Subject: Vacuum lifting manipulator for steel plate

Hello,

We build handling equipment to order, each machine for a single customer. Several of them load steel plate onto machine tables by hand and have hurt backs to show for it. We want a pneumatic vacuum lifting manipulator that stands on the floor and that one operator guides by hand. We expect to build 60 a year.

It lifts 150 kg at up to 0.5 m/s. The plates are flat, smooth and dry, 750 to 1000 mm long and 500 to 800 mm wide, and stay level. Their top faces lie anywhere from 100 mm to 1.4 m above the floor. It must serve all round its foot, from 0.9 m out to 3.2 m, and often behind a roof post that stands inside that circle. The operator turns the plate as often as he likes.

Nothing may stand higher than 3.4 m. Except right over the gripper, we need 1.9 m of headroom under everything that swings. The customers' floors have four M20 anchors on a 420 mm square. Without a plate the machine should weigh no more than 390 kg.

There is dry, oil-free air at 7 bar and no electricity at these places. The shops are dusty, and 200 lifts a day is normal. Wearing parts of the lift must be inspected and changed on site with the machine standing.

EN 13155 applies. The grip holds twice the load, warns when it weakens, lets go only on two separate actions, and keeps the plate for five minutes if the air fails. If a plate tears off, the gripper must not fly up at the operator. Parked, the machine stays put against a push of 80 N at its far end.

We are a small welding and machine shop. We can't have moulds or dies made for these numbers, and two fitters build each machine.

Regards

# The design

## What 150 kg at 3.2 m does to a post

The plate weighs 1472 N. With a gripper of about 14 kg, 1605 N hangs at the tip. I make the arms 1500 and 2070 mm long, 3570 mm in all.

- Elbow: 1605 N × 2.07 m = 3.3 kN m, plus about 1.0 for the outer arm: 4.3 kN m.
- Shoulder: 1605 N × 3.57 m = 5.7 kN m, plus about 3.1 for both arms: 8.8 kN m.
- Floor, pulled along a diagonal: 8.8 / (2 × 0.297 m) = 15 kN on one anchor.

## Getting behind the roof post, under 3.4 m

| Choice | Alternative | Why it loses |
|---|---|---|
| Two folding arms | One jib with a trolley | A 3.2 m jib stops at the post and can't reach behind it |
| Ropes from a level arm | Upright cylinder at the tip | 1.4 m to the plate, 0.52 m of gripper and over 1.4 m of closed cylinder come to 3.3 m before any mounting or joint |
| | Parallelogram arm | 1.9 m of headroom at the bottom, 1.3 m of lift and an arm 0.2 m deep use up all 3.4 m |
| | Drum balancer at the tip | Every 10 kg there adds 0.35 kN m at the shoulder |
| Cylinder in the arm, moving the ropes at 2:1 | The same at 1:1 | 1.3 m of stroke needs over 2.6 m with the rod out; from elbow to ropes there are 2.07 |
| Two ropes | One rope | One rope can't resist the drag of the gripper's air union |

The outer arm hangs below the inner one. It is the longer of the two, so it can't pass the column, and a rubber ring on the column head stops it. That leaves 342° at the elbow. The shoulder turns without end, so the whole ring is still served.

## Keeping the axes upright

A leaning axis makes the load drift. The 219 × 8 mm column leans 3.4 mrad under 8.8 kN m (I = 29.6 × 10⁶ mm⁴, 2395 mm long), and the load then drifts with 1605 × 0.0034 = 5 N. A 168 × 8 tube would lean 7.8 mrad.

The inner arm is a 200 × 120 × 6 section and sees 46 MPa. The outer arm is 180 × 140 × 4. Across its spindle holes, counting nothing for the weld, it sees 63 MPa.

Each joint has two opposed taper roller bearings on a hollow spindle. Taken as 185 mm apart, they react 8.8 / 0.185 = 48 kN. The shoulder's lower seat is 100 mm: 8.8 kN m gives 90 MPa there, where an 80 mm seat would see 177. That spindle is turned in one piece with its flange, so no weld lies in the most loaded section. A locknut sets the preload, and a tab washer locks it.

There is no motor; the operator pushes. Each joint has a disc brake, applied by springs and released by air. With 2.4 kN at the pads, the shoulder holds 2.4 × 149.5 mm = 359 N m and the elbow 2.4 × 102 mm = 245 N m.

## Lifting with air alone

The cylinder has a 100 mm bore, a 25 mm rod and 800 mm of stroke. Air on the rod side pulls a carriage with two sheaves, and the gripper moves 1600 mm. The ring area is 7363 mm². Full load needs 2 × 1605 / 7363 = 0.44 MPa, or 4.4 bar. A sealed limiter at 4.8 bar caps the pull at 1767 N.

The ropes are 5 mm and run on sheaves of 120 mm pitch diameter, 24 times the rope, because 200 lifts a day bend them constantly. Inside the arm they end in screwed stops under a 190 × 90 mm hatch, so they can be changed with the cylinder in place.

## When the plate lets go, or the air does

Compressed air behind a lost load throws the gripper upward. An oil damper lies on the cylinder, tied to the piston rod by a yoke. It limits the piston to 0.3 m/s and so the ropes to 0.6, and needs no signal.

A blocking valve sits on a steel tee in the cylinder's port, so a burst hose can't drop the load. A dump valve beside it vents the cylinder when the vacuum falls short of −40 kPa. By the cup area, 150 kg lets go at −34.

Release takes the thumb lever, a guarded button for the other hand, and a cylinder under 0.15 bar. That is 0.015 × 7363 / 2 = 55 N at the ropes, less than the bare gripper weighs, so the plate must be resting.

## Gripping and turning

Three 150 mm cups seal on 136 mm. At −70 kPa they hold 3 × 14 527 mm² × 0.07 = 3.05 kN. The outer two slide along the beam. A check valve and a 1 litre tank keep the vacuum, and a whistle sounds when it falls short of −70 kPa.

The gripper turns on a double-row ball bearing round a six-passage air union. At the bottom of the lift, the two ropes can resist 134 N × 34² mm² / 1857 mm = 0.08 N m with an empty gripper. The union drags 0.06.

## Air lines through three turning joints

Supply and brake air pass the shoulder and elbow through rotary unions, the brake air in a pipe on each spindle's axis. A 7 litre reservoir under the outer arm feeds the control box. One coiled hose round the ropes carries the supply and five signals.

## Making sixty a year without moulds or dies

| Pieces | Material | Process | What it asks of the shape |
|---|---|---|---|
| Column, arms, stem, beam | S355, S235 | Sawn, drilled, welded; the arms also milled | Straight hollow sections |
| Joint housings | S355 | Turned from tube | Seats finished after welding |
| Shoulder spindle | 42CrMo4 | Turned, keyway milled | Seats cut in one chucking |
| Elbow spindle | S355 | Turned, keyway milled | Weldable to the arm |
| Base, flanges, discs | S355, S235 | Laser-cut | Flat |
| Boxes, doors, covers | DC01, S235 | Laser-cut, folded | One thickness, open corners |
| Crosshead, sheaves, yoke | C45 | Turned or milled | Few set-ups |
| Caps, manifold, saddles | Aluminium 6061 | Turned or milled | From disc, bar or plate |
| Guide shoes, rope bushes | Acetal | Milled, turned | Simple blocks and rings |

Cylinder, damper, valves, unions, calipers, bearings, cups, ropes and hoses are bought.

## Order for two fitters

1. Anchor the column and set it plumb with shims and grout.
2. Build head plate, shoulder and inner arm on the bench; lift them on as one.
3. Slide the finished cylinder and carriage into the outer arm and screw the cylinder to it from below.
4. Raise the outer arm into the elbow; set its nut from above.
5. Strap reservoir and control box under the arm, hang the gripper, connect the coil.
6. Proof-load, and check the limiter's 4.8 bar.

## Check against the brief

| Target | Verdict |
|---|---|
| 150 kg | To be tested: 1767 N against 1605 N, to which the four cups named below add their weight |
| 0.5 m/s | To be tested: the limiter leaves 162 N, and the damper may take about 70 |
| Plate tops at 0.1 to 1.4 m | Met: 0.03 to 1.63 m |
| 0.9 to 3.2 m all round | Met: 0.64 to 3.57 m |
| Behind a post | Met for a post midway: at 3.2 m the elbow stands 0.78 m beside the straight line; a post close to the plate's place has to be checked on site |
| Plates from 750 mm long | To be checked: the three cups close up to suit 646 mm, but the four that replace them have no spacing yet |
| Plates stay level | To be tested: only a plate gripped at its middle hangs level |
| Endless turning of the plate | Met: bearing and union have no stop, and with the plate on, the ropes can resist 1.0 N m against 0.06 |
| Height 3.4 m | Met: 3.02 m, over the elbow's hose fitting |
| Headroom 1.9 m | Met: 2.17 m, under the control box |
| M20 anchors, 420 mm square | Met for the fit: 22 mm holes; whether each anchor takes 15 kN must be asked of the buyer |
| 390 kg | Missed: estimated at 441 kg; it goes up in separate lifts. A 6 mm column wall would save only 24 kg and lean more, so the buyer must answer before release: may it stay at 441 kg, plus the fourth cup named below? |
| Air only | Met: nothing is electric, and lift and brakes need 4.8 and 5 of the 7 bar |
| 200 lifts a day | To be tested: the life of the ropes; to be worked out: the fatigue of the welds, above all on the column, where the stress reverses as the load swings round |
| Dusty shops | Missed at the sheaves: their 6204 bearings are open and must become sealed 6204-2RS |
| Lift parts changed on site | Met for the ropes, through the hatch; to be tested for sheaves, guide shoes and the seals of cylinder and damper, which come out at the tip |
| Twice the load | Missed off the middle: 2.07 at −70 kPa with the outer cups set evenly and the plate gripped at its middle, but one outer cup falls under 2 when the plate is 10 mm off along the beam; the cure stands below this table |
| Warning, two-action release | Met: the whistle sounds short of −70 kPa, and release takes lever and button |
| EN 13155 as a whole | Missed as long as the grip off the middle falls short; the rest to be tested |
| Five minutes without air | To be tested: how far the vacuum falls from −80 kPa |
| Lost plate | To be tested: a jerk of about 1.6 m/s is estimated, stopping within half a metre; but the dump valve keeps 0.5 bar, or 184 N against the gripper's 134, so how fast the main regulator bleeds the rest must first be worked out |
| 80 N push when parked | Met: 100 N at the shoulder, 118 N at the elbow |

These weak spots stay open. The lift has no friction brake, only trapped air; if a held plate sinks on trial, the rod needs a clamp. An empty gripper low down can twist the ropes by some 45° before the union follows. The ball bearing's drag comes on top and has to be measured; if the two exceed 0.08 N m, the ropes must stand wider apart. The swaged rope ends need a pull test to 8 kN, five times the whole load.

The worst one: the three cups stand in one line, so a plate gripped off its middle across the beam tips easily. The model still has these three cups in line. Before release, four such cups in a rectangle must replace them; at −70 kPa they hold 4 × 14 527 mm² × 0.07 = 4.07 kN, 2.76 times the plate, but their spacing has still to be worked out for the worst grip off the middle and for a 750 × 500 mm plate, and they add weight to a lift with 162 N to spare.

design.py (build123d, millimetres) builds the pieces and their assembly, and ends with product, the parts list, where each made piece names the folder of its shop programs. Its other words: bodies: what moves as one, the first standing still; joins: how the copies of a body hold; joints: a tree, each at 0 in the pose drawn; holds_by: the pair that keeps a setting, or hand, or load; stops: copies that meet at the end of a range; couples: gears, screws, belts and cables; springs: their two ends; cables: drawn only; order: each copy with the way it comes from, and how far; show: about six seconds of the product at work; stands: false if it is held, hung or bolted down; mounted: what a wall, door or bench holds; carries: the load of its use; yearly: how many are made in a year; spec: the ratings, loads, sizes and flows of such a product; drives: what moves each axis; tools: tool points with their payload; tolerances: datums, sizes and fits that matter, by piece. Part 1 of 5:

FILE: design.py
"""Pneumatic twin-rope manipulator on a floor column, with a three-cup vacuum gripper."""

import math
from functools import cache
from itertools import accumulate
from typing import NamedTuple

from build123d import *


UP, DOWN, EAST, WEST, NORTH, SOUTH = (0, 0, 1), (0, 0, -1), (1, 0, 0), (-1, 0, 0), (0, 1, 0), (0, -1, 0)
BASED = (Align.CENTER, Align.CENTER, Align.MIN)
SIDES = (-1, 1)


class Thread(NamedTuple):
    d: float
    pitch: float
    core: float


M3, M4, M5, M6, M8 = Thread(3, 0.5, 2.5), Thread(4, 0.7, 3.3), Thread(5, 0.8, 4.2), Thread(6, 1, 5), Thread(8, 1.25, 6.8)
M10, M12, M14, M16 = Thread(10, 1.5, 8.5), Thread(12, 1.75, 10.2), Thread(14, 2, 12), Thread(16, 2, 14)
M10F, M16F, M20F, M24F = Thread(10, 1, 9), Thread(16, 1.5, 14.5), Thread(20, 1.5, 18.5), Thread(24, 1.5, 22.5)
M30F, M40F, KM7, KM14 = Thread(30, 1.5, 28.5), Thread(40, 1.5, 38.5), Thread(35, 1.5, 33.5), Thread(70, 2, 68)
G18, G14, G38, G12, G34 = Thread(9.73, 0.907, 8.8), Thread(13.16, 1.337, 11.8), Thread(16.66, 1.337, 15.25), Thread(20.96, 1.814, 19), Thread(26.44, 1.814, 24.6)  # ISO 228
CLEAR = {M4: 4.5, M5: 5.5, M6: 6.6, M8: 9, M10: 11, M16: 17.5}
CLINCH = {M4: (5.4, 7.9, 2), M6: (8.7, 11, 4)}  # shank, body, height
SINK = {M5: 11.2, M6: 13.44, M8: 17.92}  # ISO 10642 heads


class Drilling(NamedTuple):
    """A drilled hole: depth is to the end of its full diameter, and a blind one ends in the drill's point."""
    at: tuple
    along: tuple
    d: float
    depth: float
    thread: Thread = None
    thread_depth: float = 0
    sink: float = 0
    blind: bool = False


class Taper(NamedTuple):
    """A tapered roller bearing, and the corner radius of its bore."""
    bore: float
    d: float
    width: float
    cup: float
    corner: float


class TabWasher(NamedTuple):
    """A locknut's washer to DIN 5406: d is over the tabs, and the key stands key_in into the bore."""
    bore: float
    ring: float
    d: float
    t: float
    tabs: int
    tab_w: float
    key_w: float
    key_in: float


def tapped(at, along, thread, depth):
    return Drilling(at, along, thread.core, depth, thread, depth)


def blind(at, along, thread, depth):
    return Drilling(at, along, thread.core, depth + 3 * thread.pitch, thread, depth, blind=True)


def circle_of(diameter, count, start=0):
    turns = [math.radians(start + 360 * k / count) for k in range(count)]
    return [(diameter / 2 * math.cos(a), diameter / 2 * math.sin(a)) for a in turns]


def radial(angle, radius, z=0):
    return radius * math.cos(math.radians(angle)), radius * math.sin(math.radians(angle)), z


def corners_of(length, width):
    return [(i * length / 2, j * width / 2) for i in SIDES for j in SIDES]


# ---- Axes and pose
INNER_REACH, OUTER_REACH = 1500, 2070
SHOULDER_POSE, ELBOW_POSE, GRIPPER_POSE = -102.5, 135, -40
HUB_Z, ARM_Z, HOOK_Z = 2672, 2540, 1489  # underside of the housings, middle of the outer arm, top of the stem
LIFT_UP, LIFT_DOWN = 660, 940
PAYLOAD_KG, WORKING_BAR, SUPPLY_BAR = 150, 6, 7
LIMIT_BAR, UNLOADED_BAR, DUMP_BAR, GRIPPED_KPA, LOST_KPA = 4.8, 0.15, 0.5, 70, 40  # settings of the limiter, the dump valve and the sensing valves

# ---- Column
BASE, BASE_T, BASE_CORNER, ANCHOR_PITCH, ANCHOR_HOLE = 500, 20, 6, 420, 22  # for M20 anchors
DRAIN_D = 60
FOOT_D, RING_T, FOOT_T = 300, 25, 15
FOOT_BOLTS = circle_of(260, 8)
GUSSET_L, GUSSET_H, GUSSET_TOE, GUSSET_T = 105, 22, 6, 10
COLUMN_D, COLUMN_FOOT = 219, BASE_T + RING_T + FOOT_T
COLUMN_WALL, FOOT_BORE = 8, 190
HEAD_D, HEAD_T, HEAD_FLANGE_T, HEAD_TOP, HEAD_BOLTS = 300, 30, 25, 2510, circle_of(260, 8, 22.5)
COLUMN_TOP = HEAD_TOP - HEAD_T - HEAD_FLANGE_T
PILOT_D, PILOT_L, SPINDLE_BOLTS = 50, 12, circle_of(120, 8, 22.5)
RISER_X, RISER_HOLE, BRAKE_LINE = 128, 24, (66, -58)  # the supply hose and the brake line pass through the head
FENDER_D, FENDER_T, GLUE_LINE = 340, 20, 0.2  # the folded outer arm meets this rubber ring
SUPPLY_SIDE, SUPPLY_Z, HANGER_Z, INLET_Z = 112.5, 1450, 2050, 2590  # supply box and hose behind the column
PAD_L, PAD_W, PAD_T, PAD_PITCH, PAD_SCREWS = 130, 30, 10, 220, 100

# ---- Shoulder and elbow; heights count from the underside of the housing
HUB_D, HUB_H = 177.8, 264
HUB_BORE, DISC_PLAY, CAP_PILOT = 115, 4, 4
TAPER, MAIN_TAPER = Taper(80, 125, 29, 22, 1.5), Taper(100, 150, 32, 24, 2)  # 32016 X, and 32020 X at the foot of the shoulder
CUP_SEAT, MAIN_SEAT, MAIN_BACKING = TAPER.d - 0.06, MAIN_TAPER.d - 0.06, 138
LAND_D, NECK_D, SEAL_W = 100, 120, 12  # shaft seals 100 x 125 x 12 at the elbow and 120 x 150 x 12 at the shoulder
LOWER_Z, UPPER_Z, WAIST_Z = 14, 199, 160
THRUST_T, LOCKNUT_D, LOCKNUT_T = 4, 92, 12
MB14 = TabWasher(KM14.d, 85, 98, 1.5, 19, 7, 8, 3.5)  # it locks each spindle's nut
SPINDLE_KEYWAY_W, SPINDLE_KEYWAY_DEPTH, SPINDLE_KEYWAY_R = 10, 4, 3.5  # for the key of the MB14
THRUST_Z = UPPER_Z + TAPER.width
NUT_Z = THRUST_Z + THRUST_T + MB14.t
HUB_SCREWS, SHOULDER_SCREWS = circle_of(151, 4, 45), circle_of(164, 8, 22.5)
DISC_D, DISC_T = 225, 8
SHOULDER_DISC_D = 320
CAP_D, CAP_T, HAT_D, HAT_H = 168, 5, 100, 18
CAP_ROOF = CAP_T + CAP_PILOT
UNION_D, UNION_H = 80, 20
UNION_BARREL, UNION_GAP, DUST_RING_D, DUST_RING_T = 44, 3.5, 58, 5  # each union's body rides on its rotor, clear of the cap, and a foam ring shuts the gap
WELL_D, WELL_DEPTH, SPINDLE_DROP = UNION_BARREL + 4, 16, CAP_ROOF + 2  # its barrel hangs through the cap into a well in the spindle
ROTOR_D, ROTOR_COLLAR, ROTOR_JOURNAL, ROTOR_TOP, ROTOR_RACE_D, ROTOR_RACE = 32, 3, 25, 6, 37, (7, 21)  # two bearings 61805 on the rotor
ROTOR_WAY_D, ROTOR_WAYS, BRAKE_WAY_D, BRAKE_GALLERY = 5, circle_of(14, 4, 45), 2.5, -2  # four drillings carry the supply, and a middle one the brake air
TORQUE_PIN_R, TORQUE_PIN_L, TORQUE_SLOT = 35, 25, 11  # a pin in the cap takes the body round, with 1.5 mm of play each way
ROTOR_RISE = WELL_DEPTH + SPINDLE_DROP + UNION_GAP
SPINDLE_FOOT, SPINDLE_FLANGE_D, SPINDLE_FLANGE_T, NECK_R = 90, 160, 50, 6
PLUG_DEPTH, PLUG_STUD = 18, 14
PIPE_D, PIPE_WALL, PIPE_THREAD, PIPE_PROUD = 6, 1.5, 8, 38  # the brake air runs down a steel pipe on each spindle's axis, which stands proud of the lower end
PIPE_SOCKET, PIPE_FLOAT, REDUCER_L, REDUCER_SOCKET = 8, 3, 32, 14  # its end slides in the elbow's sealed socket, or takes a reducer
CAP_HOLES = [blind((x, y, HUB_H), DOWN, M6, 14) for x, y in HUB_SCREWS]
HUB_HOLES, SHOULDER_HOLES = ([*CAP_HOLES, *[blind((x, y, 0), UP, M6, 14) for x, y in screws]] for screws in (HUB_SCREWS, SHOULDER_SCREWS))

# ---- Inner arm: hollow section to EN 10219
INNER_H, INNER_W, INNER_DROP = 200, 120, 8
INNER_WALL = 6
INNER_Z = HUB_H - INNER_DROP - INNER_H / 2
INNER_START = math.sqrt((HUB_D / 2) ** 2 - (INNER_W / 2 - INNER_WALL) ** 2)
TOP_CLIPS, TOP_HOSE_Y, CLIP_REACH, CLIP_T, CLIP_W = (335, 1025), 30, 18, 1.5, 12
INNER_HOLES = [tapped((x, TOP_HOSE_Y - CLIP_REACH, INNER_H / 2), DOWN, M6, INNER_WALL) for x in TOP_CLIPS]

# ---- Outer arm: hollow section to EN 10219; sizes count from the elbow axis and the middle of the section
ARM_H, ARM_BACK, ARM_TIP = 180, -75, 2095
ARM_W, ARM_WALL = 140, 4
ROOF, FLOOR, WALL_Y = ARM_H / 2 - ARM_WALL, ARM_WALL - ARM_H / 2, ARM_W / 2 - ARM_WALL
SPINDLE_PLAY, SPINDLE_PROUD = 0.4, 6
COVER_T, COVER_TAB, COVER_LIP, COVER_SCREW, COVER_PLAY, COVER_GAP = 4, 50, 25, 17, 0.3, 0.8
ROPE_D, ROPE_Y, ROPE_HOLE = 5, 34, 18
SHEAVE_PITCH, SHEAVE_D, SHEAVE_RIM, SHEAVE_HUB, GROOVE_R, GROOVE_FLARE = 120, 131, 12, 58, 2.65, 20
BALL_BORE, BALL_D, BALL_W, BALL_INNER = 20, 47, 14, 28.6  # bearing 6204
HUB_IN, HUB_OUT, SHOULDER_BORE = 9.5, 11.5, 41
CIRCLIP_GROOVE, CIRCLIP_T = 49.5, 1.75  # DIN 472 47 x 1.75
SPACER_D = 26
TIP_AXLE = OUTER_REACH - SHEAVE_PITCH / 2
COLLAR_D, COLLAR_T, COLLAR_HOLE, AXLE_CAP_D, AXLE_CAP_T = 62, 12, 30, 44, 6
KEEPER_D, TIP_KEEPER, CARRIAGE_KEEPER = 10, TIP_AXLE + 73, 73
TIP_T, TIP_GAP, TIP_BACK, TIP_FRONT, TIP_TOP, TIP_LOW, TIP_SLANT = 2, 8, 2002, 2093, 11, -76, 2075
TIP_UNDER = -ARM_H / 2 - TIP_GAP - TIP_T
TIP_SCREW = (2022, -66)
ANCHOR_X, ANCHOR_L, ANCHOR_W, ANCHOR_H, ANCHOR_BOLTS = 1930, 25, 90, 40, 16
ROPE_SLOT, STOP_D, STOP_L, STOP_SEAT = 6, 14, 32, 8
HATCH_X, HATCH_L, HATCH_W, HATCH_R = 1865, 190, 90, 10  # in the roof, over the anchor and the lowered carriage
HATCH_COVER_L, HATCH_COVER_W, HATCH_COVER_T, HATCH_SCREWS = 226, 110, 2, corners_of(210, 94)
BORE, ROD_D, STROKE = 100, 25, (LIFT_UP + LIFT_DOWN) / 2  # lift cylinder
CYLINDER_X, END_CAP, END_CAP_L, PISTON_L, TIE_PITCH = 50, 110, 44, 50, 89
CYLINDER_L = 2 * END_CAP_L + PISTON_L + STROKE
ROD_OUT, ROD_THREAD, ROD_NUT, ROD_KEY = 51, 53, 10, 10
END_CAPS = (CYLINDER_X + END_CAP_L / 2, CYLINDER_X + CYLINDER_L - END_CAP_L / 2)
SADDLE_L, SADDLE_W, SADDLE_H, PORT_HOLE = 40, 80, ROOF - END_CAP / 2, 28
SADDLE_BOLTS, SADDLE_SCREWS = 30, [(s * 12, s * 18) for s in SIDES]  # all between the tie rods
PORT_TEE_Z, PORT_TEE_ARM, PORT_TEE_W, PORT_VALVE_D, BLOCKING_L, DUMP_L = 57, 22, 27, 26, 54, 26  # the valves on the cylinder's port lie over the reservoir
CROSS_D, CROSS_T, CROSS_L = 45, 30, 44
SET_DOWN_D, SET_DOWN_L = 24, 22  # the load sensing valve, on the far side of the tee
DAMPER_BORE, DAMPER_D, DAMPER_ROD, DAMPER_PISTON, DAMPER_SPEED = 22, 26, 14, 30, 300  # an oil damper on the cylinder holds the piston to this speed in mm/s
DAMPER_W, DAMPER_H, DAMPER_TANK, DAMPER_SINK = 90, 27, 560, (14.5, 9)  # its end blocks, its side tank, and the counterbores of its M8 screws
DAMPER_Z, DAMPER_SPARE = (END_CAP + DAMPER_H) / 2, (PISTON_L - DAMPER_PISTON) / 2
YOKE_W, YOKE_HEAD, YOKE_SOCKET, YOKE_WEB = 44, 24, 18, 10  # a yoke between the carriage's sheaves joins the two rods
YOKE_T = YOKE_SOCKET + YOKE_WEB
SHOE_L, SHOE_IN, SHOE_PLAY, SHOE_EDGE = 60, 54, 2, 4  # the play takes the tolerance of the section, and the shoes pass either side of its seam
SHOE_H, SHOE_T = 2 * (ROOF - SHOE_PLAY), WALL_Y - SHOE_PLAY - SHOE_IN
PISTON_X = CYLINDER_X + END_CAP_L + LIFT_UP / 2
ROD_L = STROKE + PISTON_L + END_CAP_L + ROD_OUT
DAMPER_ROD_L = ROD_L - YOKE_SOCKET - DAMPER_SPARE
CARRIAGE_X = PISTON_X + ROD_L + YOKE_WEB + CROSS_T / 2
BRAKE_L, BRAKE_T, BRAKE_R, BRAKE_LOW = 100, 8, 10, 25  # the elbow's caliper stands on a bracket on the far side
STAND_Y, STAND_HOLE = 100, 32  # the shoulder's caliper stands on the head plate, behind the spindle
CALIPER_W, CALIPER_H, CALIPER_IN, CALIPER_OUT, CALIPER_SCREWS = 72, 42, 21, 46, [(s * 24, 26) for s in SIDES]  # from the rim of the disc
CALIPER_D, CALIPER_L, CALIPER_LIFT = 80, 70, 10  # its spring cylinder
DISC_Z = HUB_Z - DISC_T / 2 - ARM_Z
BRAKE_SHELF = DISC_Z - CALIPER_H / 2
STRAP_W, STRAP_T, STRAP_PLAY, STRAP_FOOT, STRAP_SCREW = 25, 3, 0.6, ARM_W / 2 + 28, ARM_W / 2 + 19
STRAP_Z = 1.5 - ARM_H / 2  # its feet stand off, so that the screws draw it tight
TANK_STRAPS, BOX_STRAPS = (892, 1165), (1363, 1705)
TANK_D, TANK_FROM, TANK_TO, TANK_Z, TANK_DOME, TANK_WALL, TANK_SOCKET, DRAIN_X, RELIEF_X = 148, 812, 1253, -202, 40, 2.5, 9, 1158, 1030
CHECK_X, CHECK_Y, CHECK_EARS = 817, 42, 60
HANGER_X, HANGER_Y, HANGER_H, HANGER_STUD = 1862, 18, 40, 6
FERRULE_X, FERRULE_D, FERRULE_L = 1778, 21, 45
BAR_T, BAR_SCREWS, BAR_SPACER = 15, (-30, 26), 3  # the box hangs under two bars
MAIN_HOSE, COIL_HOSE, LIFT_HOSE, UNDER_HOSE_Z = 18, 16, 12, -120
COIL_R, COIL_TAIL, COIL_START, COIL_PITCHES = 52, 50, 112, (90, 106, 105, 99, 92, 82, 62, 65, 51, 49, 39)
TOP_CLIP_X = OUTER_REACH - 38
ARM_HOLES = [
    *[Drilling((x, 0, s * ARM_H / 2), (0, 0, -s), CLEAR[M4], ARM_WALL) for x in (ARM_BACK + COVER_SCREW, ARM_TIP - COVER_SCREW) for s in SIDES],
    *[Drilling((x, s * SADDLE_BOLTS, -ARM_H / 2), UP, CLEAR[M10], ARM_WALL) for x in END_CAPS for s in SIDES],
    *[Drilling((ANCHOR_X, s * ANCHOR_BOLTS, -ARM_H / 2), UP, CLEAR[M10], ARM_WALL) for s in SIDES],
    *[Drilling((OUTER_REACH, s * ROPE_Y, -ARM_H / 2), UP, ROPE_HOLE, ARM_WALL) for s in SIDES],
    *[tapped((CHECK_X + s * CHECK_EARS / 2, CHECK_Y, -ARM_H / 2), UP, M4, ARM_WALL) for s in SIDES],
    tapped((HANGER_X, HANGER_Y, -ARM_H / 2), UP, M4, ARM_WALL),
    *[tapped((HATCH_X + x, y, ARM_H / 2), DOWN, M4, ARM_WALL) for x, y in HATCH_SCREWS],
    Drilling((TIP_AXLE, -ARM_W / 2, 0), NORTH, COLLAR_HOLE, ARM_W),
    *[Drilling((TIP_KEEPER, s * ARM_W / 2, 0), (0, -s, 0), KEEPER_D + 0.5, ARM_WALL) for s in SIDES],
    *[tapped((TIP_SCREW[0], s * ARM_W / 2, TIP_SCREW[1]), (0, -s, 0), M4, ARM_WALL) for s in SIDES],
]

# ---- Sheet boxes: x along the back, y across it, z from the back to the door
SHEET_T, SHEET_R, RELIEF, LID_PLAY = 1.2, 1.2, 1.5, 0.3
LID_OVER = SHEET_T + LID_PLAY


class Tray(NamedTuple):
    """A folded box. tabs: (side, place along it, width, reach inward), folded in at the top of the walls."""
    length: float
    width: float
    height: float
    tabs: tuple = ()


def box_under(lid, depth, tabs):
    return Tray(lid.length - 2 * LID_OVER, lid.width - 2 * LID_OVER, depth - SHEET_T, tabs)


CONTROL_DOOR, CONTROL_DEPTH, CONTROL_X, CONTROL_BACK = Tray(450, 260, 22), 120, 1495, 48
CONTROL_BOX = box_under(CONTROL_DOOR, CONTROL_DEPTH, ((NORTH, 0, 36, 44),))
CONTROL_Z = -ARM_H / 2 - BAR_T - BAR_SPACER - CONTROL_BOX.width / 2
LOCK_IN, LOCK_L, LOCK_W, DOOR_SCREW_IN = 34, 40, 28, 14
GAUGES, GAUGE_D, GAUGE_HOLE, KNOB_AT, KNOB_D = (-112, 0, 112), 54, 41, (112, -65), 37
LEGEND_L, LEGEND_W, LEGEND_T, LEGEND_Y = 62, 10, 1.5, -36
DOOR_SCREWS = (-150, 150)
PLATE_L, PLATE_W, PLATE_T, PLATE_Z, PLATE_NOTCH, PLATE_SCREWS = 396, 244, 3, 10, (48, 42), corners_of(376, 224)
PORT_Z, VALVE_TOP, NIPPLE, GAUGE_BACK = 30, 45, 8, 88
TANK_PORT_Y, LIFT_HOSE_Y, TIP_HOSE_Y = TANK_Z - CONTROL_Z, 102, -ARM_H / 2 - HANGER_H - CONTROL_Z
THIN_HOSES = {name: (-207, y) for name, y in (("blocking", 74), ("lower", 46), ("release", 18), ("dump", 116), ("supply", 88), ("brake", 60))}  # through the back
LANYARD_POINTS, LANYARD_D, EYE_T, EYE_REACH = [(x, y) for x, y in PLATE_SCREWS if y < 0], 2, 1.5, 18  # the open door hangs under the box on two lanyards
SUPPLY_DOOR, SUPPLY_DEPTH = Tray(300, 180, 22), 110
SUPPLY_BOX = box_under(SUPPLY_DOOR, SUPPLY_DEPTH, ((NORTH, 0, 36, 44),))
SUPPLY_DOOR_SCREWS = (-100, 100)
SHUT_OFF_X, SHUT_OFF_D, SHUT_OFF_H = 28, 44, 66  # its knob stands out through the door
GRIP_LID, GRIP_DEPTH, GRIP_Z, GRIP_PORT_Z = Tray(250, 136, 10), 90, -89, 45
LID_SCREWS = corners_of(212, 100)
GRIP_BOX = box_under(GRIP_LID, GRIP_DEPTH, tuple(((math.copysign(1, x), 0, 0), y, 20, 26) for x, y in LID_SCREWS))
GLANDS = {"signal": (90, 1, M20F), "supply": (-56, 1, M16F), "vacuum": (58, -1, M16F), "handle": (90, -1, M16F)}  # place along the box, top or bottom, thread
SILENCER_X, STEM_BOLTS = -86, (-52, 52)
LOW_RUN, HIGH_RUN = GRIP_DEPTH - 10, GRIP_DEPTH - 5  # thin tubes cross under the lid at two levels
STEM_PAD_L, STEM_PAD_W, STEM_PAD_T = 120, 30, 8
WHISTLE_AT, BRAKE_SWITCH_AT, SWITCH_H = (-50, -52), (108, 10), 24  # in the back of the box
BUTTON_AT, BUTTON_D, BUTTON_TRAVEL, BUTTON_NECK, GUARD_D, GUARD_H = (49, 22), 20, 3, 7, 31, 14  # the release button, for the other hand, in the end away from the handle
RESERVE_D, RESERVE_L, RESERVE_DOME, RESERVE_WALL, RESERVE_X, RESERVE_FOOT = 90, 210, 20, 2, -55, 4  # the vacuum tank lies behind the stem


class Valve(NamedTuple):
    """A bought valve on the back of a box. ports: name -> (side, place on that side, tube); UP is its front and DOWN its back."""
    x: float
    y: float
    length: float
    width: float
    ports: dict


# Valves and their places
MAIN_REGULATOR = Valve(-62, LIFT_HOSE_Y - 5, 56, 44, {"out": (WEST, 5, 12), "in": (SOUTH, 0, 12), "pilot": (UP, (18, 5), 4)})
SELECTOR = Valve(58, 102, 48, 34, {"empty": (UP, (-18, -11), 4), "loaded": (UP, (0, -11), 4), "out": (UP, (18, -11), 4),
                                   "dump": (UP, (-18, 11), 4), "lost": (UP, (0, 11), 4), "gripped": (UP, (18, 11), 4)})
LOWERING = Valve(140, 102, 40, 30, {"in": (UP, (-12, -10), 4), "out": (UP, (-12, 0), 4), "sensor": (UP, (12, -10), 4), "lower": (EAST, 9, 4)})
SUPPLY_SENSOR = Valve(-160, 75, 44, 36, {"supply": (UP, (-15, 12), 4), "blocking": (UP, (-15, 0), 4), "brake": (UP, (-15, -12), 4), "in": (UP, (10, -12), 4), "switch": (UP, (10, 6), 4)})
SEPARATOR = Valve(-122, TANK_PORT_Y, 44, 44, {"in": (WEST, 0, 12), "out": (EAST, 0, 12)})
DISTRIBUTOR = Valve(-2, TANK_PORT_Y, 144, 28, {"in": (WEST, 0, 12), "main": (NORTH, -60, 12), "gripper": (EAST, 0, 6), "sensor": (UP, (-55, 8), 4),
                                              "gauge": (UP, (-55, -8), 4), "empty": (UP, (-25, -8), 4), "loaded": (UP, (62, -8), 4)})
EMPTY_REGULATOR = Valve(0, -50, 44, 44, {"in": (UP, (-14, 8), 4), "gauge": (UP, (0, 8), 4), "out": (UP, (14, 8), 4)})
LIMITER = Valve(56, -50, 36, 36, {"in": (UP, (4, 10), 4), "out": (UP, (4, -10), 4)})
LOAD_PORTS = {"in": (-13, 0), "out": (-3, 11), "gauge": (12, 5)}
SERVICE_UNIT = Valve(0, 0, 120, 60, {"in": (WEST, 0, MAIN_HOSE), "out": (EAST, 0, MAIN_HOSE)})
GRIP_DISTRIBUTOR = Valve(-56, 34, 36, 22, {"supply": (NORTH, 0, 6), "valve": (EAST, 4, 6), "loss": (UP, (-12, -5), 4), "brake": (UP, (0, 5), 4), "handle": (UP, (12, -5), 4)})
GRIP_VALVE = Valve(46, 22, 32, 52, {"in": (WEST, 16, 6), "ejector": (WEST, -20, 6), "release": (UP, (-8, 18), 4), "grip": (EAST, -18, 4), "sensor": (UP, (4, -2), 4), "blow-off": (UP, (-8, -20), 4)})
VACUUM_FILTER = Valve(50, -24, 40, 26, {"cups": (SOUTH, 8, 10), "ejector": (WEST, -4, 10)})
EJECTOR = Valve(-76, -20, 76, 38, {"in": (EAST, 10, 6), "vacuum": (EAST, -8, 10), "tank": (DOWN, (0, 8), 10), "exhaust": (NORTH, -10, 6),
                                   "blow-off": (UP, (28, -4), 4), "sense": (UP, (16, 12), 4), "loss": (UP, (-30, -4), 4)})
VACUUM_SENSOR = Valve(0, 20, 54, 22, {"sense": (UP, (-21, 2), 4), "whistle": (UP, (-8, -5), 4), "gripped": (UP, (6, 6), 4), "in": (UP, (20, -2), 4)})
LOSS_SENSOR = Valve(-106, 20, 26, 26, {"sense": (UP, (-6, -6), 4), "in": (UP, (-6, 6), 4), "lost": (UP, (7, -6), 4)})

# ---- Gripper; heights count from the top of the stem
SWIVEL_D, SWIVEL_H, SWIVEL_FLANGE = 64, 57.5, 9
SWIVEL_BORE, SWIVEL_LIP, SWIVEL_WINDOW = 58.5, 49, 10.5
RACE_BORE, RACE_D, RACE_W, RACE_SPLIT, RACE_Z = 35, 55, 15, 46.5, 37  # double-row angular contact bearing 3907
SHIM_D, SHIM_T, SMALL_NUT_D, SMALL_NUT_T = 45, 2.5, 52, 8  # DIN 988 and KM7
MB7, TAB_FOLD, KEYWAY_W, KEYWAY_R = TabWasher(KM7.d, 44, 57, 1.25, 13, 4.8, 6, 2.5), 4, 7, 2.5  # tab washer MB7 to DIN 5406, and its keyway
CORE_D, CORE_JOURNAL, CORE_LOW, CORE_SPLIT, CORE_FLATS, CORE_PORT_Z, CORE_STUD, CORE_HEAD = 28, 14, 6, 26, 24, 17, 10, 6  # the air union inside the pin
CORE_WAY_D, CORE_WAY_R, CORE_GALLERY, CORE_GALLERY_PITCH = 2, 4.5, 31, 5.5  # its five signal passages
SIGNAL_R, FEED_R, SIGNAL_HOSE, FEED_HOSE, HANDLE_HOSE = 64, 50, 12, 6, 10
ROPE_PLATE_D, ROPE_PLATE_T, ROPE_PLATE_Z, PIN_SEAT, PIN_HEAD_D, PIN_HEAD_T = 90, 12, 58, 40, 46, 6
ROPE_PLATE_TOP = ROPE_PLATE_Z + ROPE_PLATE_T
SWAGE_Z, SWAGE_L = 14, 10 * ROPE_D  # each terminal grips this length of its rope, inside the coil
TERMINAL_H, LOW_CLIP_Y = SWAGE_Z + SWAGE_L, 8
STEM, STEM_WALL, STEM_R, STEM_L = 40, 3, 5, 330
FLANGE_D, FLANGE_T, FLANGE_BORE, FLANGE_SCREWS = 85, 8, 35, circle_of(72, 4)
STEM_FOOT = -STEM_L - 2 * FLANGE_T
SPIGOT_D, SPIGOT_L, COUPLING_BOLT = 24, 24, 13
MANIFOLD_H, MANIFOLD_NECK, MANIFOLD_D, MANIFOLD_FOOT, MANIFOLD_WAIST, MANIFOLD_PORT = 66, 42, 68, 78, 35, 20
MANIFOLD_SCREWS = corners_of(26, 46)
CENTRE_L, CENTRE_W, CENTRE_T = 70, 66, 6
BEAM, BEAM_WALL, BEAM_R, BEAM_L, BEAM_STOP = 30, 3, 4, 666, 316
BEAM_Z = STEM_FOOT - FLANGE_T - MANIFOLD_H - CENTRE_T - BEAM / 2
SLEEVE, SLEEVE_WALL, SLEEVE_R, SLEEVE_L = 35, 2, 4, 50
LEFT_CUP, RIGHT_CUP, BAR_SLEEVE, BAR_BOSS, BAR_X = -282, 210, -198, -193, -160
KNOB_BOSS_D, KNOB_BOSS_H, CUP_BOSS_D, CUP_BOSS_H, HOLDER_H, HOLDER_STUD, HOLDER_NOSE = 18, 8, 26, 18, 21, 17, 14
HOLDER_RELIEF, HOLDER_NECK, NOSE_NECK, CUP_RING = 3, 13.7, 14.6, (17.3, 23)  # both thread reliefs have a full radius; the sealing ring's bore and rim
HOLDER_FLATS, HOLDER_D, STAR_D, STAR_STUD = 24, 28, 40, 20
CUP_D, CUP_H, CUP_PLATE, CUP_LIP, CUP_RING_T = 150, 22, 124, 12, 1.5
SLEEVE_PLAY = (SLEEVE - BEAM) / 2 - SLEEVE_WALL
BOSS_Z = SLEEVE_PLAY - SLEEVE / 2 - CUP_BOSS_H
CUP_Z = BOSS_Z - HOLDER_H - CUP_H
FOOT_L, FOOT_W, FOOT_H, GUIDE_D, GUIDE_L, GUIDE_THREAD, GUIDE_GRIP = 63, 30, 15, 14, 460, 31, 130
BAR_PAD_T = 12
GIB_SCREWS, GIB_L = (-19, 19), 12  # two set screws in the pad take up the sleeve's play
BLOCK_Z, HANDLE_SLANT, HANDLE_D, HANDLE_L, HANDLE_STUD, HAND_GRIP_D = -168, 30, 22, 118, 21, 32
BLOCK_W, BLOCK_H, BLOCK_FOOT, BLOCK_FACE, BLOCK_TOP = 36, 39, 48, 32, 46
BLOCK_SCREWS, HAND_VALVE_SCREWS = [(s * 9, 29) for s in SIDES], [(30, s * 12) for s in SIDES]
HANDLE_PLATE_T, HANDLE_PLATE_H, HANDLE_PLATE_L = 8, 45, 110  # an arm behind the box takes the hand's force to the stem
GRIP_BACK = -STEM / 2 - STEM_PAD_T
GRIP_Y, BLOCK_X, HANDLE_ARM_L = GRIP_BACK - GRIP_PORT_Z, GRIP_BOX.length / 2 + HANDLE_PLATE_T, (GRIP_BOX.length - STEM) / 2
HAND_VALVE_L, HAND_VALVE_H, TRIGGER_W = 44, 42, 20
TRIGGER_TURN, LEVER_TURN = 8, 15
SHEET_L, SHEET_W, SHEET_THICK, SHEET_X = 880, 720, 15, -25


# ---------------------------------------------------------------- features

class Turned(NamedTuple):
    """A turned piece from z = start upward. outside, inside: steps of (diameter, z where it ends, chamfer); grooves: (root diameter, from, to); fillets: z of an outer shoulder -> radius."""
    start: float
    outside: list
    inside: list = []
    grooves: list = []
    inner_grooves: list = []
    fillets: dict = {}


def stepped(start, steps, side):
    """The corners (r, z) of a stepped face, outside (1) or inside (-1), with its proud edges chamfered."""
    points = []
    for k, (d, end, chamfer) in enumerate(steps):
        proud = [side * (d - steps[j][0]) / 2 if 0 <= j < len(steps) else math.inf for j in (k - 1, k + 1)]
        low, high = (chamfer if p > chamfer else 0 for p in proud)
        points += [(d / 2 - side * low, start), (d / 2, start + low), (d / 2, end - high), (d / 2 - side * high, end)]
        start = end
    return list(dict.fromkeys(points))


def spin(points, mode=Mode.ADD):
    """Revolves the corners (r, z) about z."""
    with BuildSketch(Plane.XZ) as section:
        with BuildLine():
            Polyline(*points, close=True)
        make_face()
    revolve(section.sketch, Axis.Z, mode=mode)


def turn(shape):
    top = shape.outside[-1][1]
    inside = stepped(shape.start, shape.inside, -1) if shape.inside else [(0, shape.start), (0, top)]
    spin(stepped(shape.start, shape.outside, 1) + inside[::-1])
    reach = max(d for d, _, _ in shape.outside) / 2
    for root, low, high in shape.grooves:
        spin([(root / 2, low), (reach, low), (reach, high), (root / 2, high)], Mode.SUBTRACT)
    for root, low, high in shape.inner_grooves:
        rod(root, (0, 0, low), UP, high - low, Mode.SUBTRACT)


def rod(d, at, along, length, mode=Mode.ADD):
    with Locations(Plane(at, z_dir=along)):
        Cylinder(d / 2, length, align=BASED, mode=mode)


def block(x, y, z, mode=Mode.ADD):
    """A box between the pairs of limits x, y and z."""
    with Locations(tuple(sum(pair) / 2 for pair in (x, y, z))):
        Box(*(abs(b - a) for a, b in (x, y, z)), mode=mode)


def prism(points, plane, depth, mode=Mode.ADD, corner=0):
    with BuildSketch(plane) as outline:
        with BuildLine():
            Polyline(*points, close=True)
        make_face()
        if corner:
            fillet(outline.vertices(), corner)
    extrude(outline.sketch, depth, dir=plane.z_dir, mode=mode)


def hexagon(flats, low, high):
    """A hexagon with its corners turned off."""
    with BuildPart() as nut:
        prism(circle_of(flats / math.cos(math.pi / 6), 6), Plane.XY.offset(low), high - low)
        edge = min(0.062 * flats, (high - low) / 3)
        spin([(0, low), (flats / 2, low), (0.59 * flats, low + 1.16 * edge), (0.59 * flats, high - 1.16 * edge), (flats / 2, high), (0, high)], Mode.INTERSECT)
    add(nut.part)


def drill(holes):
    for hole in holes:
        rod(hole.d, hole.at, hole.along, hole.depth, Mode.SUBTRACT)
        if hole.thread:
            rod(hole.thread.d, hole.at, hole.along, hole.thread_depth, Mode.SUBTRACT)
        if hole.sink:
            with Locations(Plane(hole.at, z_dir=hole.along)):
                Cone(hole.sink / 2, 0, hole.sink / 2, align=BASED, mode=Mode.SUBTRACT)
        if hole.blind:
            with Locations(Plane(Vector(hole.at) + Vector(hole.along) * hole.depth, z_dir=hole.along)):
                Cone(hole.d / 2, 0, hole.d / 2 / math.tan(math.radians(59)), align=BASED, mode=Mode.SUBTRACT)


def pierce(d, places, low, high):
    for x, y in places:
        rod(d, (x, y, low), UP, high - low, Mode.SUBTRACT)


def hollow_section(width, height, wall, corner, plane, length):
    with BuildSketch(plane) as section:
        RectangleRounded(width, height, corner)
        RectangleRounded(width - 2 * wall, height - 2 * wall, corner - wall, mode=Mode.SUBTRACT)
    extrude(section.sketch, length)


def folded(path, thickness, radius, plane, width):
    """A strip along the corners of its middle line, bent with that inside radius."""
    with BuildSketch(plane) as section:
        with BuildLine():
            FilletPolyline(*path, radius=radius + thickness / 2)
        trace(line_width=thickness)
    extrude(section.sketch, width / 2, both=True)


def fold_tray(tray):
    """Back, four walls with relieved corners, and the tabs."""
    t, bend = SHEET_T, SHEET_T + SHEET_R
    rim = tray.height - (bend + RELIEF if tray.tabs else 0)
    for plane, across, along in ((Plane.XZ, tray.length, tray.width), (Plane.YZ, tray.width, tray.length)):
        half = (across - t) / 2
        folded([(-half, rim), (-half, t / 2), (half, t / 2), (half, rim)], t, SHEET_R, plane, along - 2 * (bend + RELIEF))
    for s in SIDES:
        x, y, wing = tray.length / 2, tray.width / 2, t + 0.2
        block((s * x, s * (x - t)), (wing - y, y - wing), (bend + RELIEF, rim))
        block((wing - x, x - wing), (s * y, s * (y - t)), (bend + RELIEF, rim))
    for side, place, width, reach in tray.tabs:
        out = (tray.length if side[0] else tray.width) / 2
        plane = Plane((0, place, 0) if side[0] else (place, 0, 0), x_dir=side, z_dir=Vector(side).cross(Vector(UP)))
        folded([(out - t / 2, rim), (out - t / 2, tray.height - t / 2), (out - reach, tray.height - t / 2)], t, SHEET_R, plane, width)


def wall_point(tray, side, place, z, inward=0):
    out = (tray.length if side[0] else tray.width) / 2 - inward
    return (side[0] * out, place, z) if side[0] else (place, side[1] * out, z)


def wall_hole(tray, side, place, z, d):
    rod(d, wall_point(tray, side, place, z, SHEET_T), side, SHEET_T, Mode.SUBTRACT)


def valve_screws(valve):
    return [(valve.x + s * (valve.length / 2 - 7), valve.y + s * (valve.width / 2 - 7)) for s in SIDES]


# ---------------------------------------------------------------- column

def make_base_plate():
    with BuildPart() as plate:
        with BuildSketch():
            RectangleRounded(BASE, BASE, BASE_CORNER)
            Circle(DRAIN_D / 2, mode=Mode.SUBTRACT)
            with GridLocations(ANCHOR_PITCH, ANCHOR_PITCH, 2, 2):
                Circle(ANCHOR_HOLE / 2, mode=Mode.SUBTRACT)
        extrude(amount=BASE_T)
    return plate.part


RING_HOLES = [tapped((x, y, RING_T), DOWN, M16, RING_T) for x, y in FOOT_BOLTS]


def make_foot_ring():
    with BuildPart() as ring:
        with BuildSketch():
            Circle(FOOT_D / 2)
            Circle(FOOT_BORE / 2, mode=Mode.SUBTRACT)
        extrude(amount=RING_T)
        drill(RING_HOLES)
    return ring.part


@cache
def make_gusset():
    with BuildPart() as gusset:
        with BuildSketch():
            Polygon((0, 0), (GUSSET_L, 0), (GUSSET_L, GUSSET_TOE), (GUSSET_H, GUSSET_H), (0, GUSSET_H), align=None)
        extrude(amount=GUSSET_T)
    return gusset.part


def make_foot_flange():
    with BuildPart() as flange:
        with BuildSketch():
            Circle(FOOT_D / 2)
            Circle(FOOT_BORE / 2, mode=Mode.SUBTRACT)
            with Locations(*FOOT_BOLTS):
                Circle(CLEAR[M16] / 2, mode=Mode.SUBTRACT)
        extrude(amount=FOOT_T)
    return flange.part


COLUMN_HOLES = [tapped((COLUMN_D / 2, 0, HANGER_Z - COLUMN_FOOT), WEST, M4, COLUMN_WALL + 1)]


def make_column():
    with BuildPart() as column:
        with BuildSketch():
            Circle(COLUMN_D / 2)
            Circle(COLUMN_D / 2 - COLUMN_WALL, mode=Mode.SUBTRACT)
        extrude(amount=COLUMN_TOP - COLUMN_FOOT)
        drill(COLUMN_HOLES)
    return column.part


HEAD_FLANGE_HOLES = [Drilling((x, y, HEAD_FLANGE_T), DOWN, d, HEAD_FLANGE_T) for x, y, d in (*[(x, y, CLEAR[M16]) for x, y in HEAD_BOLTS], (RISER_X, 0, RISER_HOLE))]
HEAD_HOLES = [*[tapped((x, y, HEAD_T), DOWN, M16, HEAD_T) for x, y in HEAD_BOLTS], Drilling((0, 0, HEAD_T), DOWN, PILOT_D, HEAD_T, sink=PILOT_D + 2),
              *[Drilling((x, y, HEAD_T), DOWN, d, HEAD_T) for x, y, d in (*[(x, y, CLEAR[M16]) for x, y in SPINDLE_BOLTS], (RISER_X, 0, RISER_HOLE), (*BRAKE_LINE, 6))]]


def make_head_flange():
    with BuildPart() as flange:
        with BuildSketch():
            Circle(HEAD_D / 2)
            Circle(FOOT_BORE / 2, mode=Mode.SUBTRACT)
        extrude(amount=HEAD_FLANGE_T)
        drill(HEAD_FLANGE_HOLES)
    return flange.part


def make_head_plate():
    """Clamped face to face on the column's flange; the shoulder spindle is screwed to it from below."""
    with BuildPart() as plate:
        with BuildSketch():
            Circle(HEAD_D / 2)
        extrude(amount=HEAD_T)
        drill(HEAD_HOLES)
    return plate.part


def make_fender():
    with BuildPart() as fender:
        with BuildSketch():
            Circle(FENDER_D / 2)
            Circle(HEAD_D / 2 + GLUE_LINE, mode=Mode.SUBTRACT)
        extrude(amount=FENDER_T)
    return fender.part


PAD_HOLES = [tapped((0, s * PAD_SCREWS / 2, PAD_T), DOWN, M6, PAD_T) for s in SIDES]


@cache
def make_box_pad():
    with BuildPart() as pad:
        Box(PAD_W, PAD_L, PAD_T, align=BASED)
        drill(PAD_HOLES)
    return pad.part


# ---------------------------------------------------------------- shoulder, inner arm and elbow

THREAD_Z, KEYWAY_Z, SPINDLE_Z = THRUST_Z - 2, THRUST_Z - 1, HEAD_TOP - HUB_Z
JOURNAL = (TAPER.bore - 0.02, THREAD_Z, 1.5)  # these cones slide: the upper ones set the preload, and the elbow's load turns with its spindle
MAIN_JOURNAL = (MAIN_TAPER.bore + 0.02, LOWER_Z + MAIN_TAPER.width + 2, 1)  # this cone is warmed and pressed on
THREAD_RELIEF = [(KM14.d - 3, THREAD_Z, THREAD_Z + 5)]
SHOULDER_TOP, ELBOW_TOP = HUB_H + CAP_T - SPINDLE_DROP, HUB_H + HAT_H - SPINDLE_DROP
SHOULDER_SPINDLE = Turned(SPINDLE_Z - PILOT_L, [(PILOT_D - 0.2, SPINDLE_Z, 1), (SPINDLE_FLANGE_D, SPINDLE_Z + SPINDLE_FLANGE_T, 1), (NECK_D, LOWER_Z, 1.5),
                                                MAIN_JOURNAL, (MAIN_TAPER.bore - 0.1, WAIST_Z, 2), JOURNAL, (KM14.d, SHOULDER_TOP, 1.5)],
                          grooves=THREAD_RELIEF, fillets={SPINDLE_Z + SPINDLE_FLANGE_T: NECK_R, LOWER_Z: MAIN_TAPER.corner, WAIST_Z: NECK_R})
ELBOW_SPINDLE = Turned(ARM_Z - ARM_H / 2 - SPINDLE_PROUD - HUB_Z, [(SPINDLE_FOOT, ARM_Z + ARM_H / 2 - HUB_Z, 1), (LAND_D, LOWER_Z, 1.5), JOURNAL, (KM14.d, ELBOW_TOP, 1.5)], grooves=THREAD_RELIEF)
INLET_HOLE = Drilling((NECK_D / 2, 0, INLET_Z - HUB_Z), WEST, G12.core, NECK_D / 2, G12, 18)
SPINDLE_HOLES = [INLET_HOLE, *[blind((x, y, SPINDLE_Z), UP, M16, 29) for x, y in SPINDLE_BOLTS]]


def air_bore(spindle):
    """Drilled from both ends, and tapped at both; the union's rotor seats on the floor of the well at the top."""
    top = spindle.outside[-1][1]
    ends = ((top, DOWN, WELL_DEPTH + PLUG_DEPTH), (spindle.start, UP, PLUG_DEPTH))
    return [*[Drilling((0, 0, z), way, G34.core, (top - spindle.start) / 2 + 2, G34, depth) for z, way, depth in ends], Drilling((0, 0, top), DOWN, WELL_D, WELL_DEPTH)]


def spindle_keyway(top):
    """It runs the length of the thread, and takes the tab washer's key."""
    with BuildSketch(Plane.YZ.offset(KM14.d / 2), mode=Mode.PRIVATE) as keyway:
        with Locations((0, top)):
            RectangleRounded(SPINDLE_KEYWAY_W, 2 * (top - KEYWAY_Z), SPINDLE_KEYWAY_R)
    return keyway.sketch


def make_shoulder_spindle():
    """One piece with its flange, and nowhere welded. 8.8 kN m stress it to 90 MPa at the lower bearing, and to 52 in the neck."""
    with BuildPart() as spindle:
        turn(SHOULDER_SPINDLE)
        for z, radius in SHOULDER_SPINDLE.fillets.items():
            fillet(spindle.edges().filter_by(GeomType.CIRCLE).filter_by_position(Axis.Z, z - 0.1, z + 0.1).sort_by(SortBy.RADIUS)[0], radius)
        drill([*air_bore(SHOULDER_SPINDLE), *SPINDLE_HOLES])
        extrude(spindle_keyway(SHOULDER_TOP), -SPINDLE_KEYWAY_DEPTH, mode=Mode.SUBTRACT)
    return spindle.part


def make_elbow_spindle():
    with BuildPart() as spindle:
        turn(ELBOW_SPINDLE)
        drill(air_bore(ELBOW_SPINDLE))
        extrude(spindle_keyway(ELBOW_TOP), -SPINDLE_KEYWAY_DEPTH, mode=Mode.SUBTRACT)
    return spindle.part


PIPE_L = PIPE_THREAD + ELBOW_TOP - WELL_DEPTH - PLUG_STUD - ELBOW_SPINDLE.start + PIPE_PROUD
PIPE = Turned(0, [(PIPE_D, PIPE_L, 0.6)], [(PIPE_D - 2 * PIPE_WALL, PIPE_L, 0)])


@cache
def make_brake_pipe():
    """Sealed into the union's rotor and leak-tested on the bench; the fitting at the spindle's foot then turns about it."""
    return turned_piece(PIPE)


HOUSING = Turned(0, [(HUB_D, HUB_H, 1)], [(CUP_SEAT, LOWER_Z + TAPER.width, 1), (HUB_BORE, UPPER_Z, 0.5), (CUP_SEAT, HUB_H, 1)])
SHOULDER_HOUSING = Turned(0, HOUSING.outside, [(MAIN_SEAT, LOWER_Z + MAIN_TAPER.width, 1), (MAIN_BACKING, WAIST_Z + 15, 0.5), *HOUSING.inside[1:]])


def make_joint_housing():
    return turned_piece(HOUSING, HUB_HOLES)


def make_shoulder_housing():
    return turned_piece(SHOULDER_HOUSING, SHOULDER_HOLES)


def make_inner_arm():
    with BuildPart() as arm:
        hollow_section(INNER_W, INNER_H, INNER_WALL, 2 * INNER_WALL, Plane.YZ.offset(INNER_START), INNER_REACH - 2 * INNER_START)
        pierce(HUB_D, [(0, 0), (INNER_REACH, 0)], -INNER_H / 2, INNER_H / 2)
        drill(INNER_HOLES)
    return arm.part


def brake_disc(d, bore, screws):
    with BuildPart() as disc:
        with BuildSketch():
            Circle(d / 2)
            Circle(bore / 2, mode=Mode.SUBTRACT)
            with Locations(*screws):
                Circle(CLEAR[M6] / 2, mode=Mode.SUBTRACT)
        extrude(amount=DISC_T)
    return disc.part


def make_brake_disc():
    return brake_disc(DISC_D, LAND_D + DISC_PLAY, HUB_SCREWS)


def make_shoulder_disc():
    return brake_disc(SHOULDER_DISC_D, NECK_D + DISC_PLAY, SHOULDER_SCREWS)


@cache
def make_thrust_washer():
    with BuildPart() as washer:
        with BuildSketch():
            Circle(LAND_D / 2)
            Circle(KM14.d / 2 + 0.25, mode=Mode.SUBTRACT)
        extrude(amount=THRUST_T)
    return washer.part


CAP_RIM = [(CUP_SEAT - 0.15, 0, 0.5), (CAP_D, CAP_T, 0.5)]
SHOULDER_CAP = Turned(-CAP_PILOT, CAP_RIM, [(WELL_D, CAP_T, 0.5)])
ELBOW_CAP = Turned(-CAP_PILOT, [*CAP_RIM, (HAT_D, HAT_H, 2)], [(UNION_D, HAT_H - CAP_ROOF, 0.5), (WELL_D, HAT_H, 0.5)])


def cap_holes(top):
    return [*[Drilling((x, y, CAP_T), DOWN, CLEAR[M6], CAP_T) for x, y in HUB_SCREWS], tapped((0, -TORQUE_PIN_R, top), DOWN, M8, CAP_ROOF)]


def make_shoulder_cap():
    with BuildPart() as cap:
        turn(SHOULDER_CAP)
        drill(cap_holes(CAP_T))
    return cap.part


def make_elbow_cap():
    with BuildPart() as cap:
        turn(ELBOW_CAP)
        drill(cap_holes(HAT_H))
    return cap.part


# ---------------------------------------------------------------- outer arm and lift

def make_outer_arm():
    with BuildPart() as arm:
        hollow_section(ARM_W, ARM_H, ARM_WALL, 2 * ARM_WALL, Plane.YZ.offset(ARM_BACK), ARM_TIP - ARM_BACK)
        pierce(SPINDLE_FOOT + SPINDLE_PLAY, [(0, 0)], -ARM_H / 2, ARM_H / 2)
        pierce(PORT_HOLE, [(END_CAPS[1], 0)], -ARM_H / 2, FLOOR)
        with BuildSketch(Plane.XY.offset(ROOF)):
            with Locations((HATCH_X, 0)):
                RectangleRounded(HATCH_L, HATCH_W, HATCH_R)
        extrude(amount=ARM_WALL, mode=Mode.SUBTRACT)
        drill(ARM_HOLES)
    return arm.part


def make_hatch_cover():
    """Under it the ropes are inspected, and changed with the cylinder in place."""
    with BuildPart() as cover:
        with BuildSketch():
            RectangleRounded(HATCH_COVER_L, HATCH_COVER_W, HATCH_R / 2)
            with Locations(*HATCH_SCREWS):
                Circle(CLEAR[M4] / 2, mode=Mode.SUBTRACT)
        extrude(amount=HATCH_COVER_T)
    return cover.part


COVER_TOP = ROOF - COVER_PLAY
COVER_HOLES = [tapped((COVER_SCREW, 0, s * COVER_TOP), (0, 0, -s), M4, COVER_T) for s in SIDES]


@cache
def make_end_cover():
    """Sits flush in the end of the arm, by two tabs."""
    half, notch = COVER_TOP - COVER_T / 2, 2 * COVER_T + 2
    with BuildPart() as cover:
        with BuildSketch(Plane.YZ):
            RectangleRounded(2 * (WALL_Y - COVER_GAP), 2 * (ROOF - COVER_GAP), ARM_WALL)
            with GridLocations(1, 2 * COVER_TOP, 1, 2):
                Rectangle(COVER_TAB + 2 * COVER_T, 2 * notch, mode=Mode.SUBTRACT)
        extrude(amount=COVER_T)
        folded([(COVER_LIP, -half), (COVER_T / 2, -half), (COVER_T / 2, half), (COVER_LIP, half)], COVER_T, COVER_T, Plane.XZ, COVER_TAB)
        drill(COVER_HOLES)
    return cover.part


SADDLE_HOLES = [*[Drilling((0, s * SADDLE_BOLTS, 0), UP, CLEAR[M10], SADDLE_H) for s in SIDES], *[Drilling((x, y, 0), UP, CLEAR[M5], SADDLE_H, sink=SINK[M5] + 0.6) for x, y in SADDLE_SCREWS]]


@cache
def make_cylinder_saddle():
    with BuildPart() as saddle:
        with BuildSketch():
            RectangleRounded(SADDLE_L, SADDLE_W, 3)
            Circle(PORT_HOLE / 2, mode=Mode.SUBTRACT)
        extrude(amount=SADDLE_H)
        drill(SADDLE_HOLES)
    return saddle.part

RING_IN, RING_OUT, JOURNAL_END = ROPE_Y - BALL_W / 2, ROPE_Y + BALL_W / 2, SHOE_IN + SHOE_T - 1
CROSSHEAD = Turned(-JOURNAL_END, [(BALL_BORE - 0.01, -RING_IN, 1), (SPACER_D, -CROSS_L / 2, 0.5), (CROSS_D, CROSS_L / 2, 0.5), (SPACER_D, RING_IN, 0.5), (BALL_BORE - 0.01, JOURNAL_END, 1)])
ROD_HOLE = tapped((CROSS_T / 2, 0, 0), WEST, M20F, CROSS_T)


def make_crosshead():
    with BuildPart() as crosshead:
        turn(CROSSHEAD)
        for s in SIDES:
            block((s * CROSS_T / 2, s * CROSS_D), (-CROSS_D, CROSS_D), (-CROSS_L / 2, CROSS_L / 2), Mode.SUBTRACT)
        drill([ROD_HOLE])
    return crosshead.part


YOKE_HOLES = [Drilling((0, 0, 0), UP, M20F.d + 0.5, YOKE_T), Drilling((DAMPER_Z, 0, 0), UP, CLEAR[M8], YOKE_T)]
YOKE_SEAT, YOKE_SINK, YOKE_LEAD = Drilling((0, 0, 0), UP, ROD_D + 0.05, YOKE_SOCKET), Drilling((DAMPER_Z, 0, YOKE_T), DOWN, *DAMPER_SINK), 0.5


def make_damper_yoke():
    """Clamped between the piston rod's shoulder and the crosshead. Its socket takes the damper's moment, 290 N m at most, to the plain rod (190 MPa), and not to the thread."""
    lean = math.asin((YOKE_W - YOKE_HEAD) / 2 / DAMPER_Z)
    ends = ((0, YOKE_W / 2), (DAMPER_Z, YOKE_HEAD / 2))
    flank = [(x + r * math.sin(lean), r * math.cos(lean)) for x, r in ends]
    with BuildPart() as yoke:
        with BuildSketch():
            with BuildLine():
                for s in SIDES:
                    Line(*[(x, s * y) for x, y in flank])
                for (x, y), (centre, r), s in zip(flank, ends, SIDES):
                    ThreePointArc((x, y), (centre + s * r, 0), (x, -y))
            make_face()
        extrude(amount=YOKE_T)
        drill([*YOKE_HOLES, YOKE_SEAT._replace(sink=YOKE_SEAT.d + 2 * YOKE_LEAD), YOKE_SINK])
    return yoke.part


SHOE_BORE = BALL_BORE + 0.1
SHOE_HOLES = [Drilling((0, s * CARRIAGE_KEEPER, SHOE_T), DOWN, CLEAR[M5], SHOE_T, sink=SINK[M5] + 1) for s in SIDES]


@cache
def make_guide_shoe():
    with BuildPart() as shoe:
        Box(SHOE_L, SHOE_H, SHOE_T, align=BASED)
        chamfer(shoe.edges().group_by(Axis.Z)[-1], SHOE_EDGE)
        pierce(SHOE_BORE, [(0, 0)], 0, SHOE_T)
        drill(SHOE_HOLES)
    return shoe.part


SHEAVE = Turned(-HUB_IN, [(SHEAVE_HUB, -SHEAVE_RIM / 2, 0.5), (SHEAVE_D, SHEAVE_RIM / 2, 0.5), (SHEAVE_HUB, HUB_OUT, 0.5)],
                [(SHOULDER_BORE, -BALL_W / 2, 0.5), (BALL_D - 0.02, HUB_OUT, 0.5)], inner_grooves=[(CIRCLIP_GROOVE, BALL_W / 2, BALL_W / 2 + CIRCLIP_T + 0.1)])
GROOVE_CENTRE = (SHEAVE_PITCH - ROPE_D) / 2 + GROOVE_R


def make_sheave():
    flare = math.radians(GROOVE_FLARE)
    root = (GROOVE_CENTRE - GROOVE_R * math.sin(flare), GROOVE_R * math.cos(flare))
    mouth = (SHEAVE_D / 2, root[1] + (SHEAVE_D / 2 - root[0]) * math.tan(flare))
    with BuildPart() as sheave:
        turn(SHEAVE)
        with BuildSketch(Plane.XZ):
            with BuildLine():
                Polyline(root, mouth, (mouth[0], -mouth[1]), (root[0], -root[1]))
                ThreePointArc((root[0], -root[1]), (GROOVE_CENTRE - GROOVE_R, 0), root)
            make_face()
        revolve(axis=Axis.Z, mode=Mode.SUBTRACT)
    return sheave.part


def turned_piece(shape, holes=()):
    with BuildPart() as piece:
        turn(shape)
        drill(holes)
    return piece.part


def tapped_ends(shape, thread, depth):
    return [blind((0, 0, shape.start), UP, thread, depth), blind((0, 0, shape.outside[-1][1]), DOWN, thread, depth)]


AXLE_THREAD, KEEPER_THREAD = 18, 13
SPACER_BORE, COLLAR_NOSE, AXLE_END = BALL_BORE + 0.2, ARM_W / 2 - RING_OUT - 0.3, ARM_W / 2 + COLLAR_T - 0.5
SHOE_SPACER = Turned(0, [(SPACER_D, SHOE_IN - RING_OUT, 0.3)], [(SPACER_BORE, SHOE_IN - RING_OUT, 0.5)])
TIP_SPACER = Turned(-RING_IN, [(SPACER_D, RING_IN, 0.3)], [(SPACER_BORE, RING_IN, 0.5)])
AXLE = Turned(-AXLE_END, [(BALL_BORE - 0.01, AXLE_END, 1)])
COLLAR = Turned(-COLLAR_NOSE, [(SPACER_D, -ARM_WALL - 1, 0.3), (COLLAR_HOLE - 0.15, 0, 0.5), (COLLAR_D, COLLAR_T, 1.5)], [(BALL_BORE + 0.05, COLLAR_T, 0.5)])
AXLE_CAP = Turned(0, [(AXLE_CAP_D, AXLE_CAP_T, 1)])
AXLE_CAP_HOLE = Drilling((0, 0, AXLE_CAP_T), DOWN, CLEAR[M8], AXLE_CAP_T, sink=SINK[M8])
CARRIAGE_ROD, TIP_ROD = Turned(-SHOE_IN, [(KEEPER_D, SHOE_IN, 0.5)]), Turned(-ARM_W / 2, [(KEEPER_D, ARM_W / 2, 0.5)])


@cache
def make_shoe_spacer():
    return turned_piece(SHOE_SPACER)


def make_tip_spacer():
    return turned_piece(TIP_SPACER)


def make_tip_axle():
    return turned_piece(AXLE, tapped_ends(AXLE, M8, AXLE_THREAD))


@cache
def make_axle_collar():
    return turned_piece(COLLAR)


@cache
def make_axle_cap():
    return turned_piece(AXLE_CAP, [AXLE_CAP_HOLE])


@cache
def make_carriage_keeper():
    return turned_piece(CARRIAGE_ROD, tapped_ends(CARRIAGE_ROD, M5, KEEPER_THREAD))


def make_tip_keeper():
    """Lies in both walls of the arm, between the cheeks of the tip bracket, and keeps slack ropes in their grooves."""
    return turned_piece(TIP_ROD, tapped_ends(TIP_ROD, M5, KEEPER_THREAD))


ANCHOR_ROPE = -SHEAVE_PITCH / 2 - FLOOR
ANCHOR_HOLES = [blind((0, s * ANCHOR_BOLTS, 0), UP, M10, 19) for s in SIDES]
ROPE_SCREWS = [tapped((-ANCHOR_L / 5, s * ANCHOR_W / 2, ANCHOR_ROPE + ROPE_SLOT), (0, -s, 0), M4, (ANCHOR_W - ROPE_SLOT) / 2 - ROPE_Y) for s in SIDES]
SEAT_D = STOP_D + 1


def make_rope_anchor():
    """The ropes drop into its slots, their screwed stops pull into the seats, and a screw across each slot keeps a slack rope in."""
    with BuildPart() as anchor:
        Box(ANCHOR_L, ANCHOR_W, ANCHOR_H, align=BASED)
        for s in SIDES:
            with BuildSketch(Plane.YZ):
                with Locations((s * ROPE_Y, ANCHOR_H)):
                    SlotCenterToCenter(2 * (ANCHOR_H - ANCHOR_ROPE), ROPE_SLOT, rotation=90)
            extrude(amount=ANCHOR_L, both=True, mode=Mode.SUBTRACT)
            rod(SEAT_D, (ANCHOR_L / 2, s * ROPE_Y, ANCHOR_ROPE), WEST, STOP_SEAT, Mode.SUBTRACT)
        drill([*ANCHOR_HOLES, *ROPE_SCREWS])
    return anchor.part


ROPE_BUSH = Turned(-2 * TIP_T, [(ROPE_HOLE - 0.3, 0, 0.5), (ROPE_HOLE + 6, TIP_GAP - 1, 0.5)], [(M10.d + 1, TIP_GAP - 1, 1.5)])  # the rope's terminal passes it


@cache
def make_rope_bush():
    """Lies shut in between the arm and the tip bracket, and keeps a slanting rope off their edges."""
    return turned_piece(ROPE_BUSH)
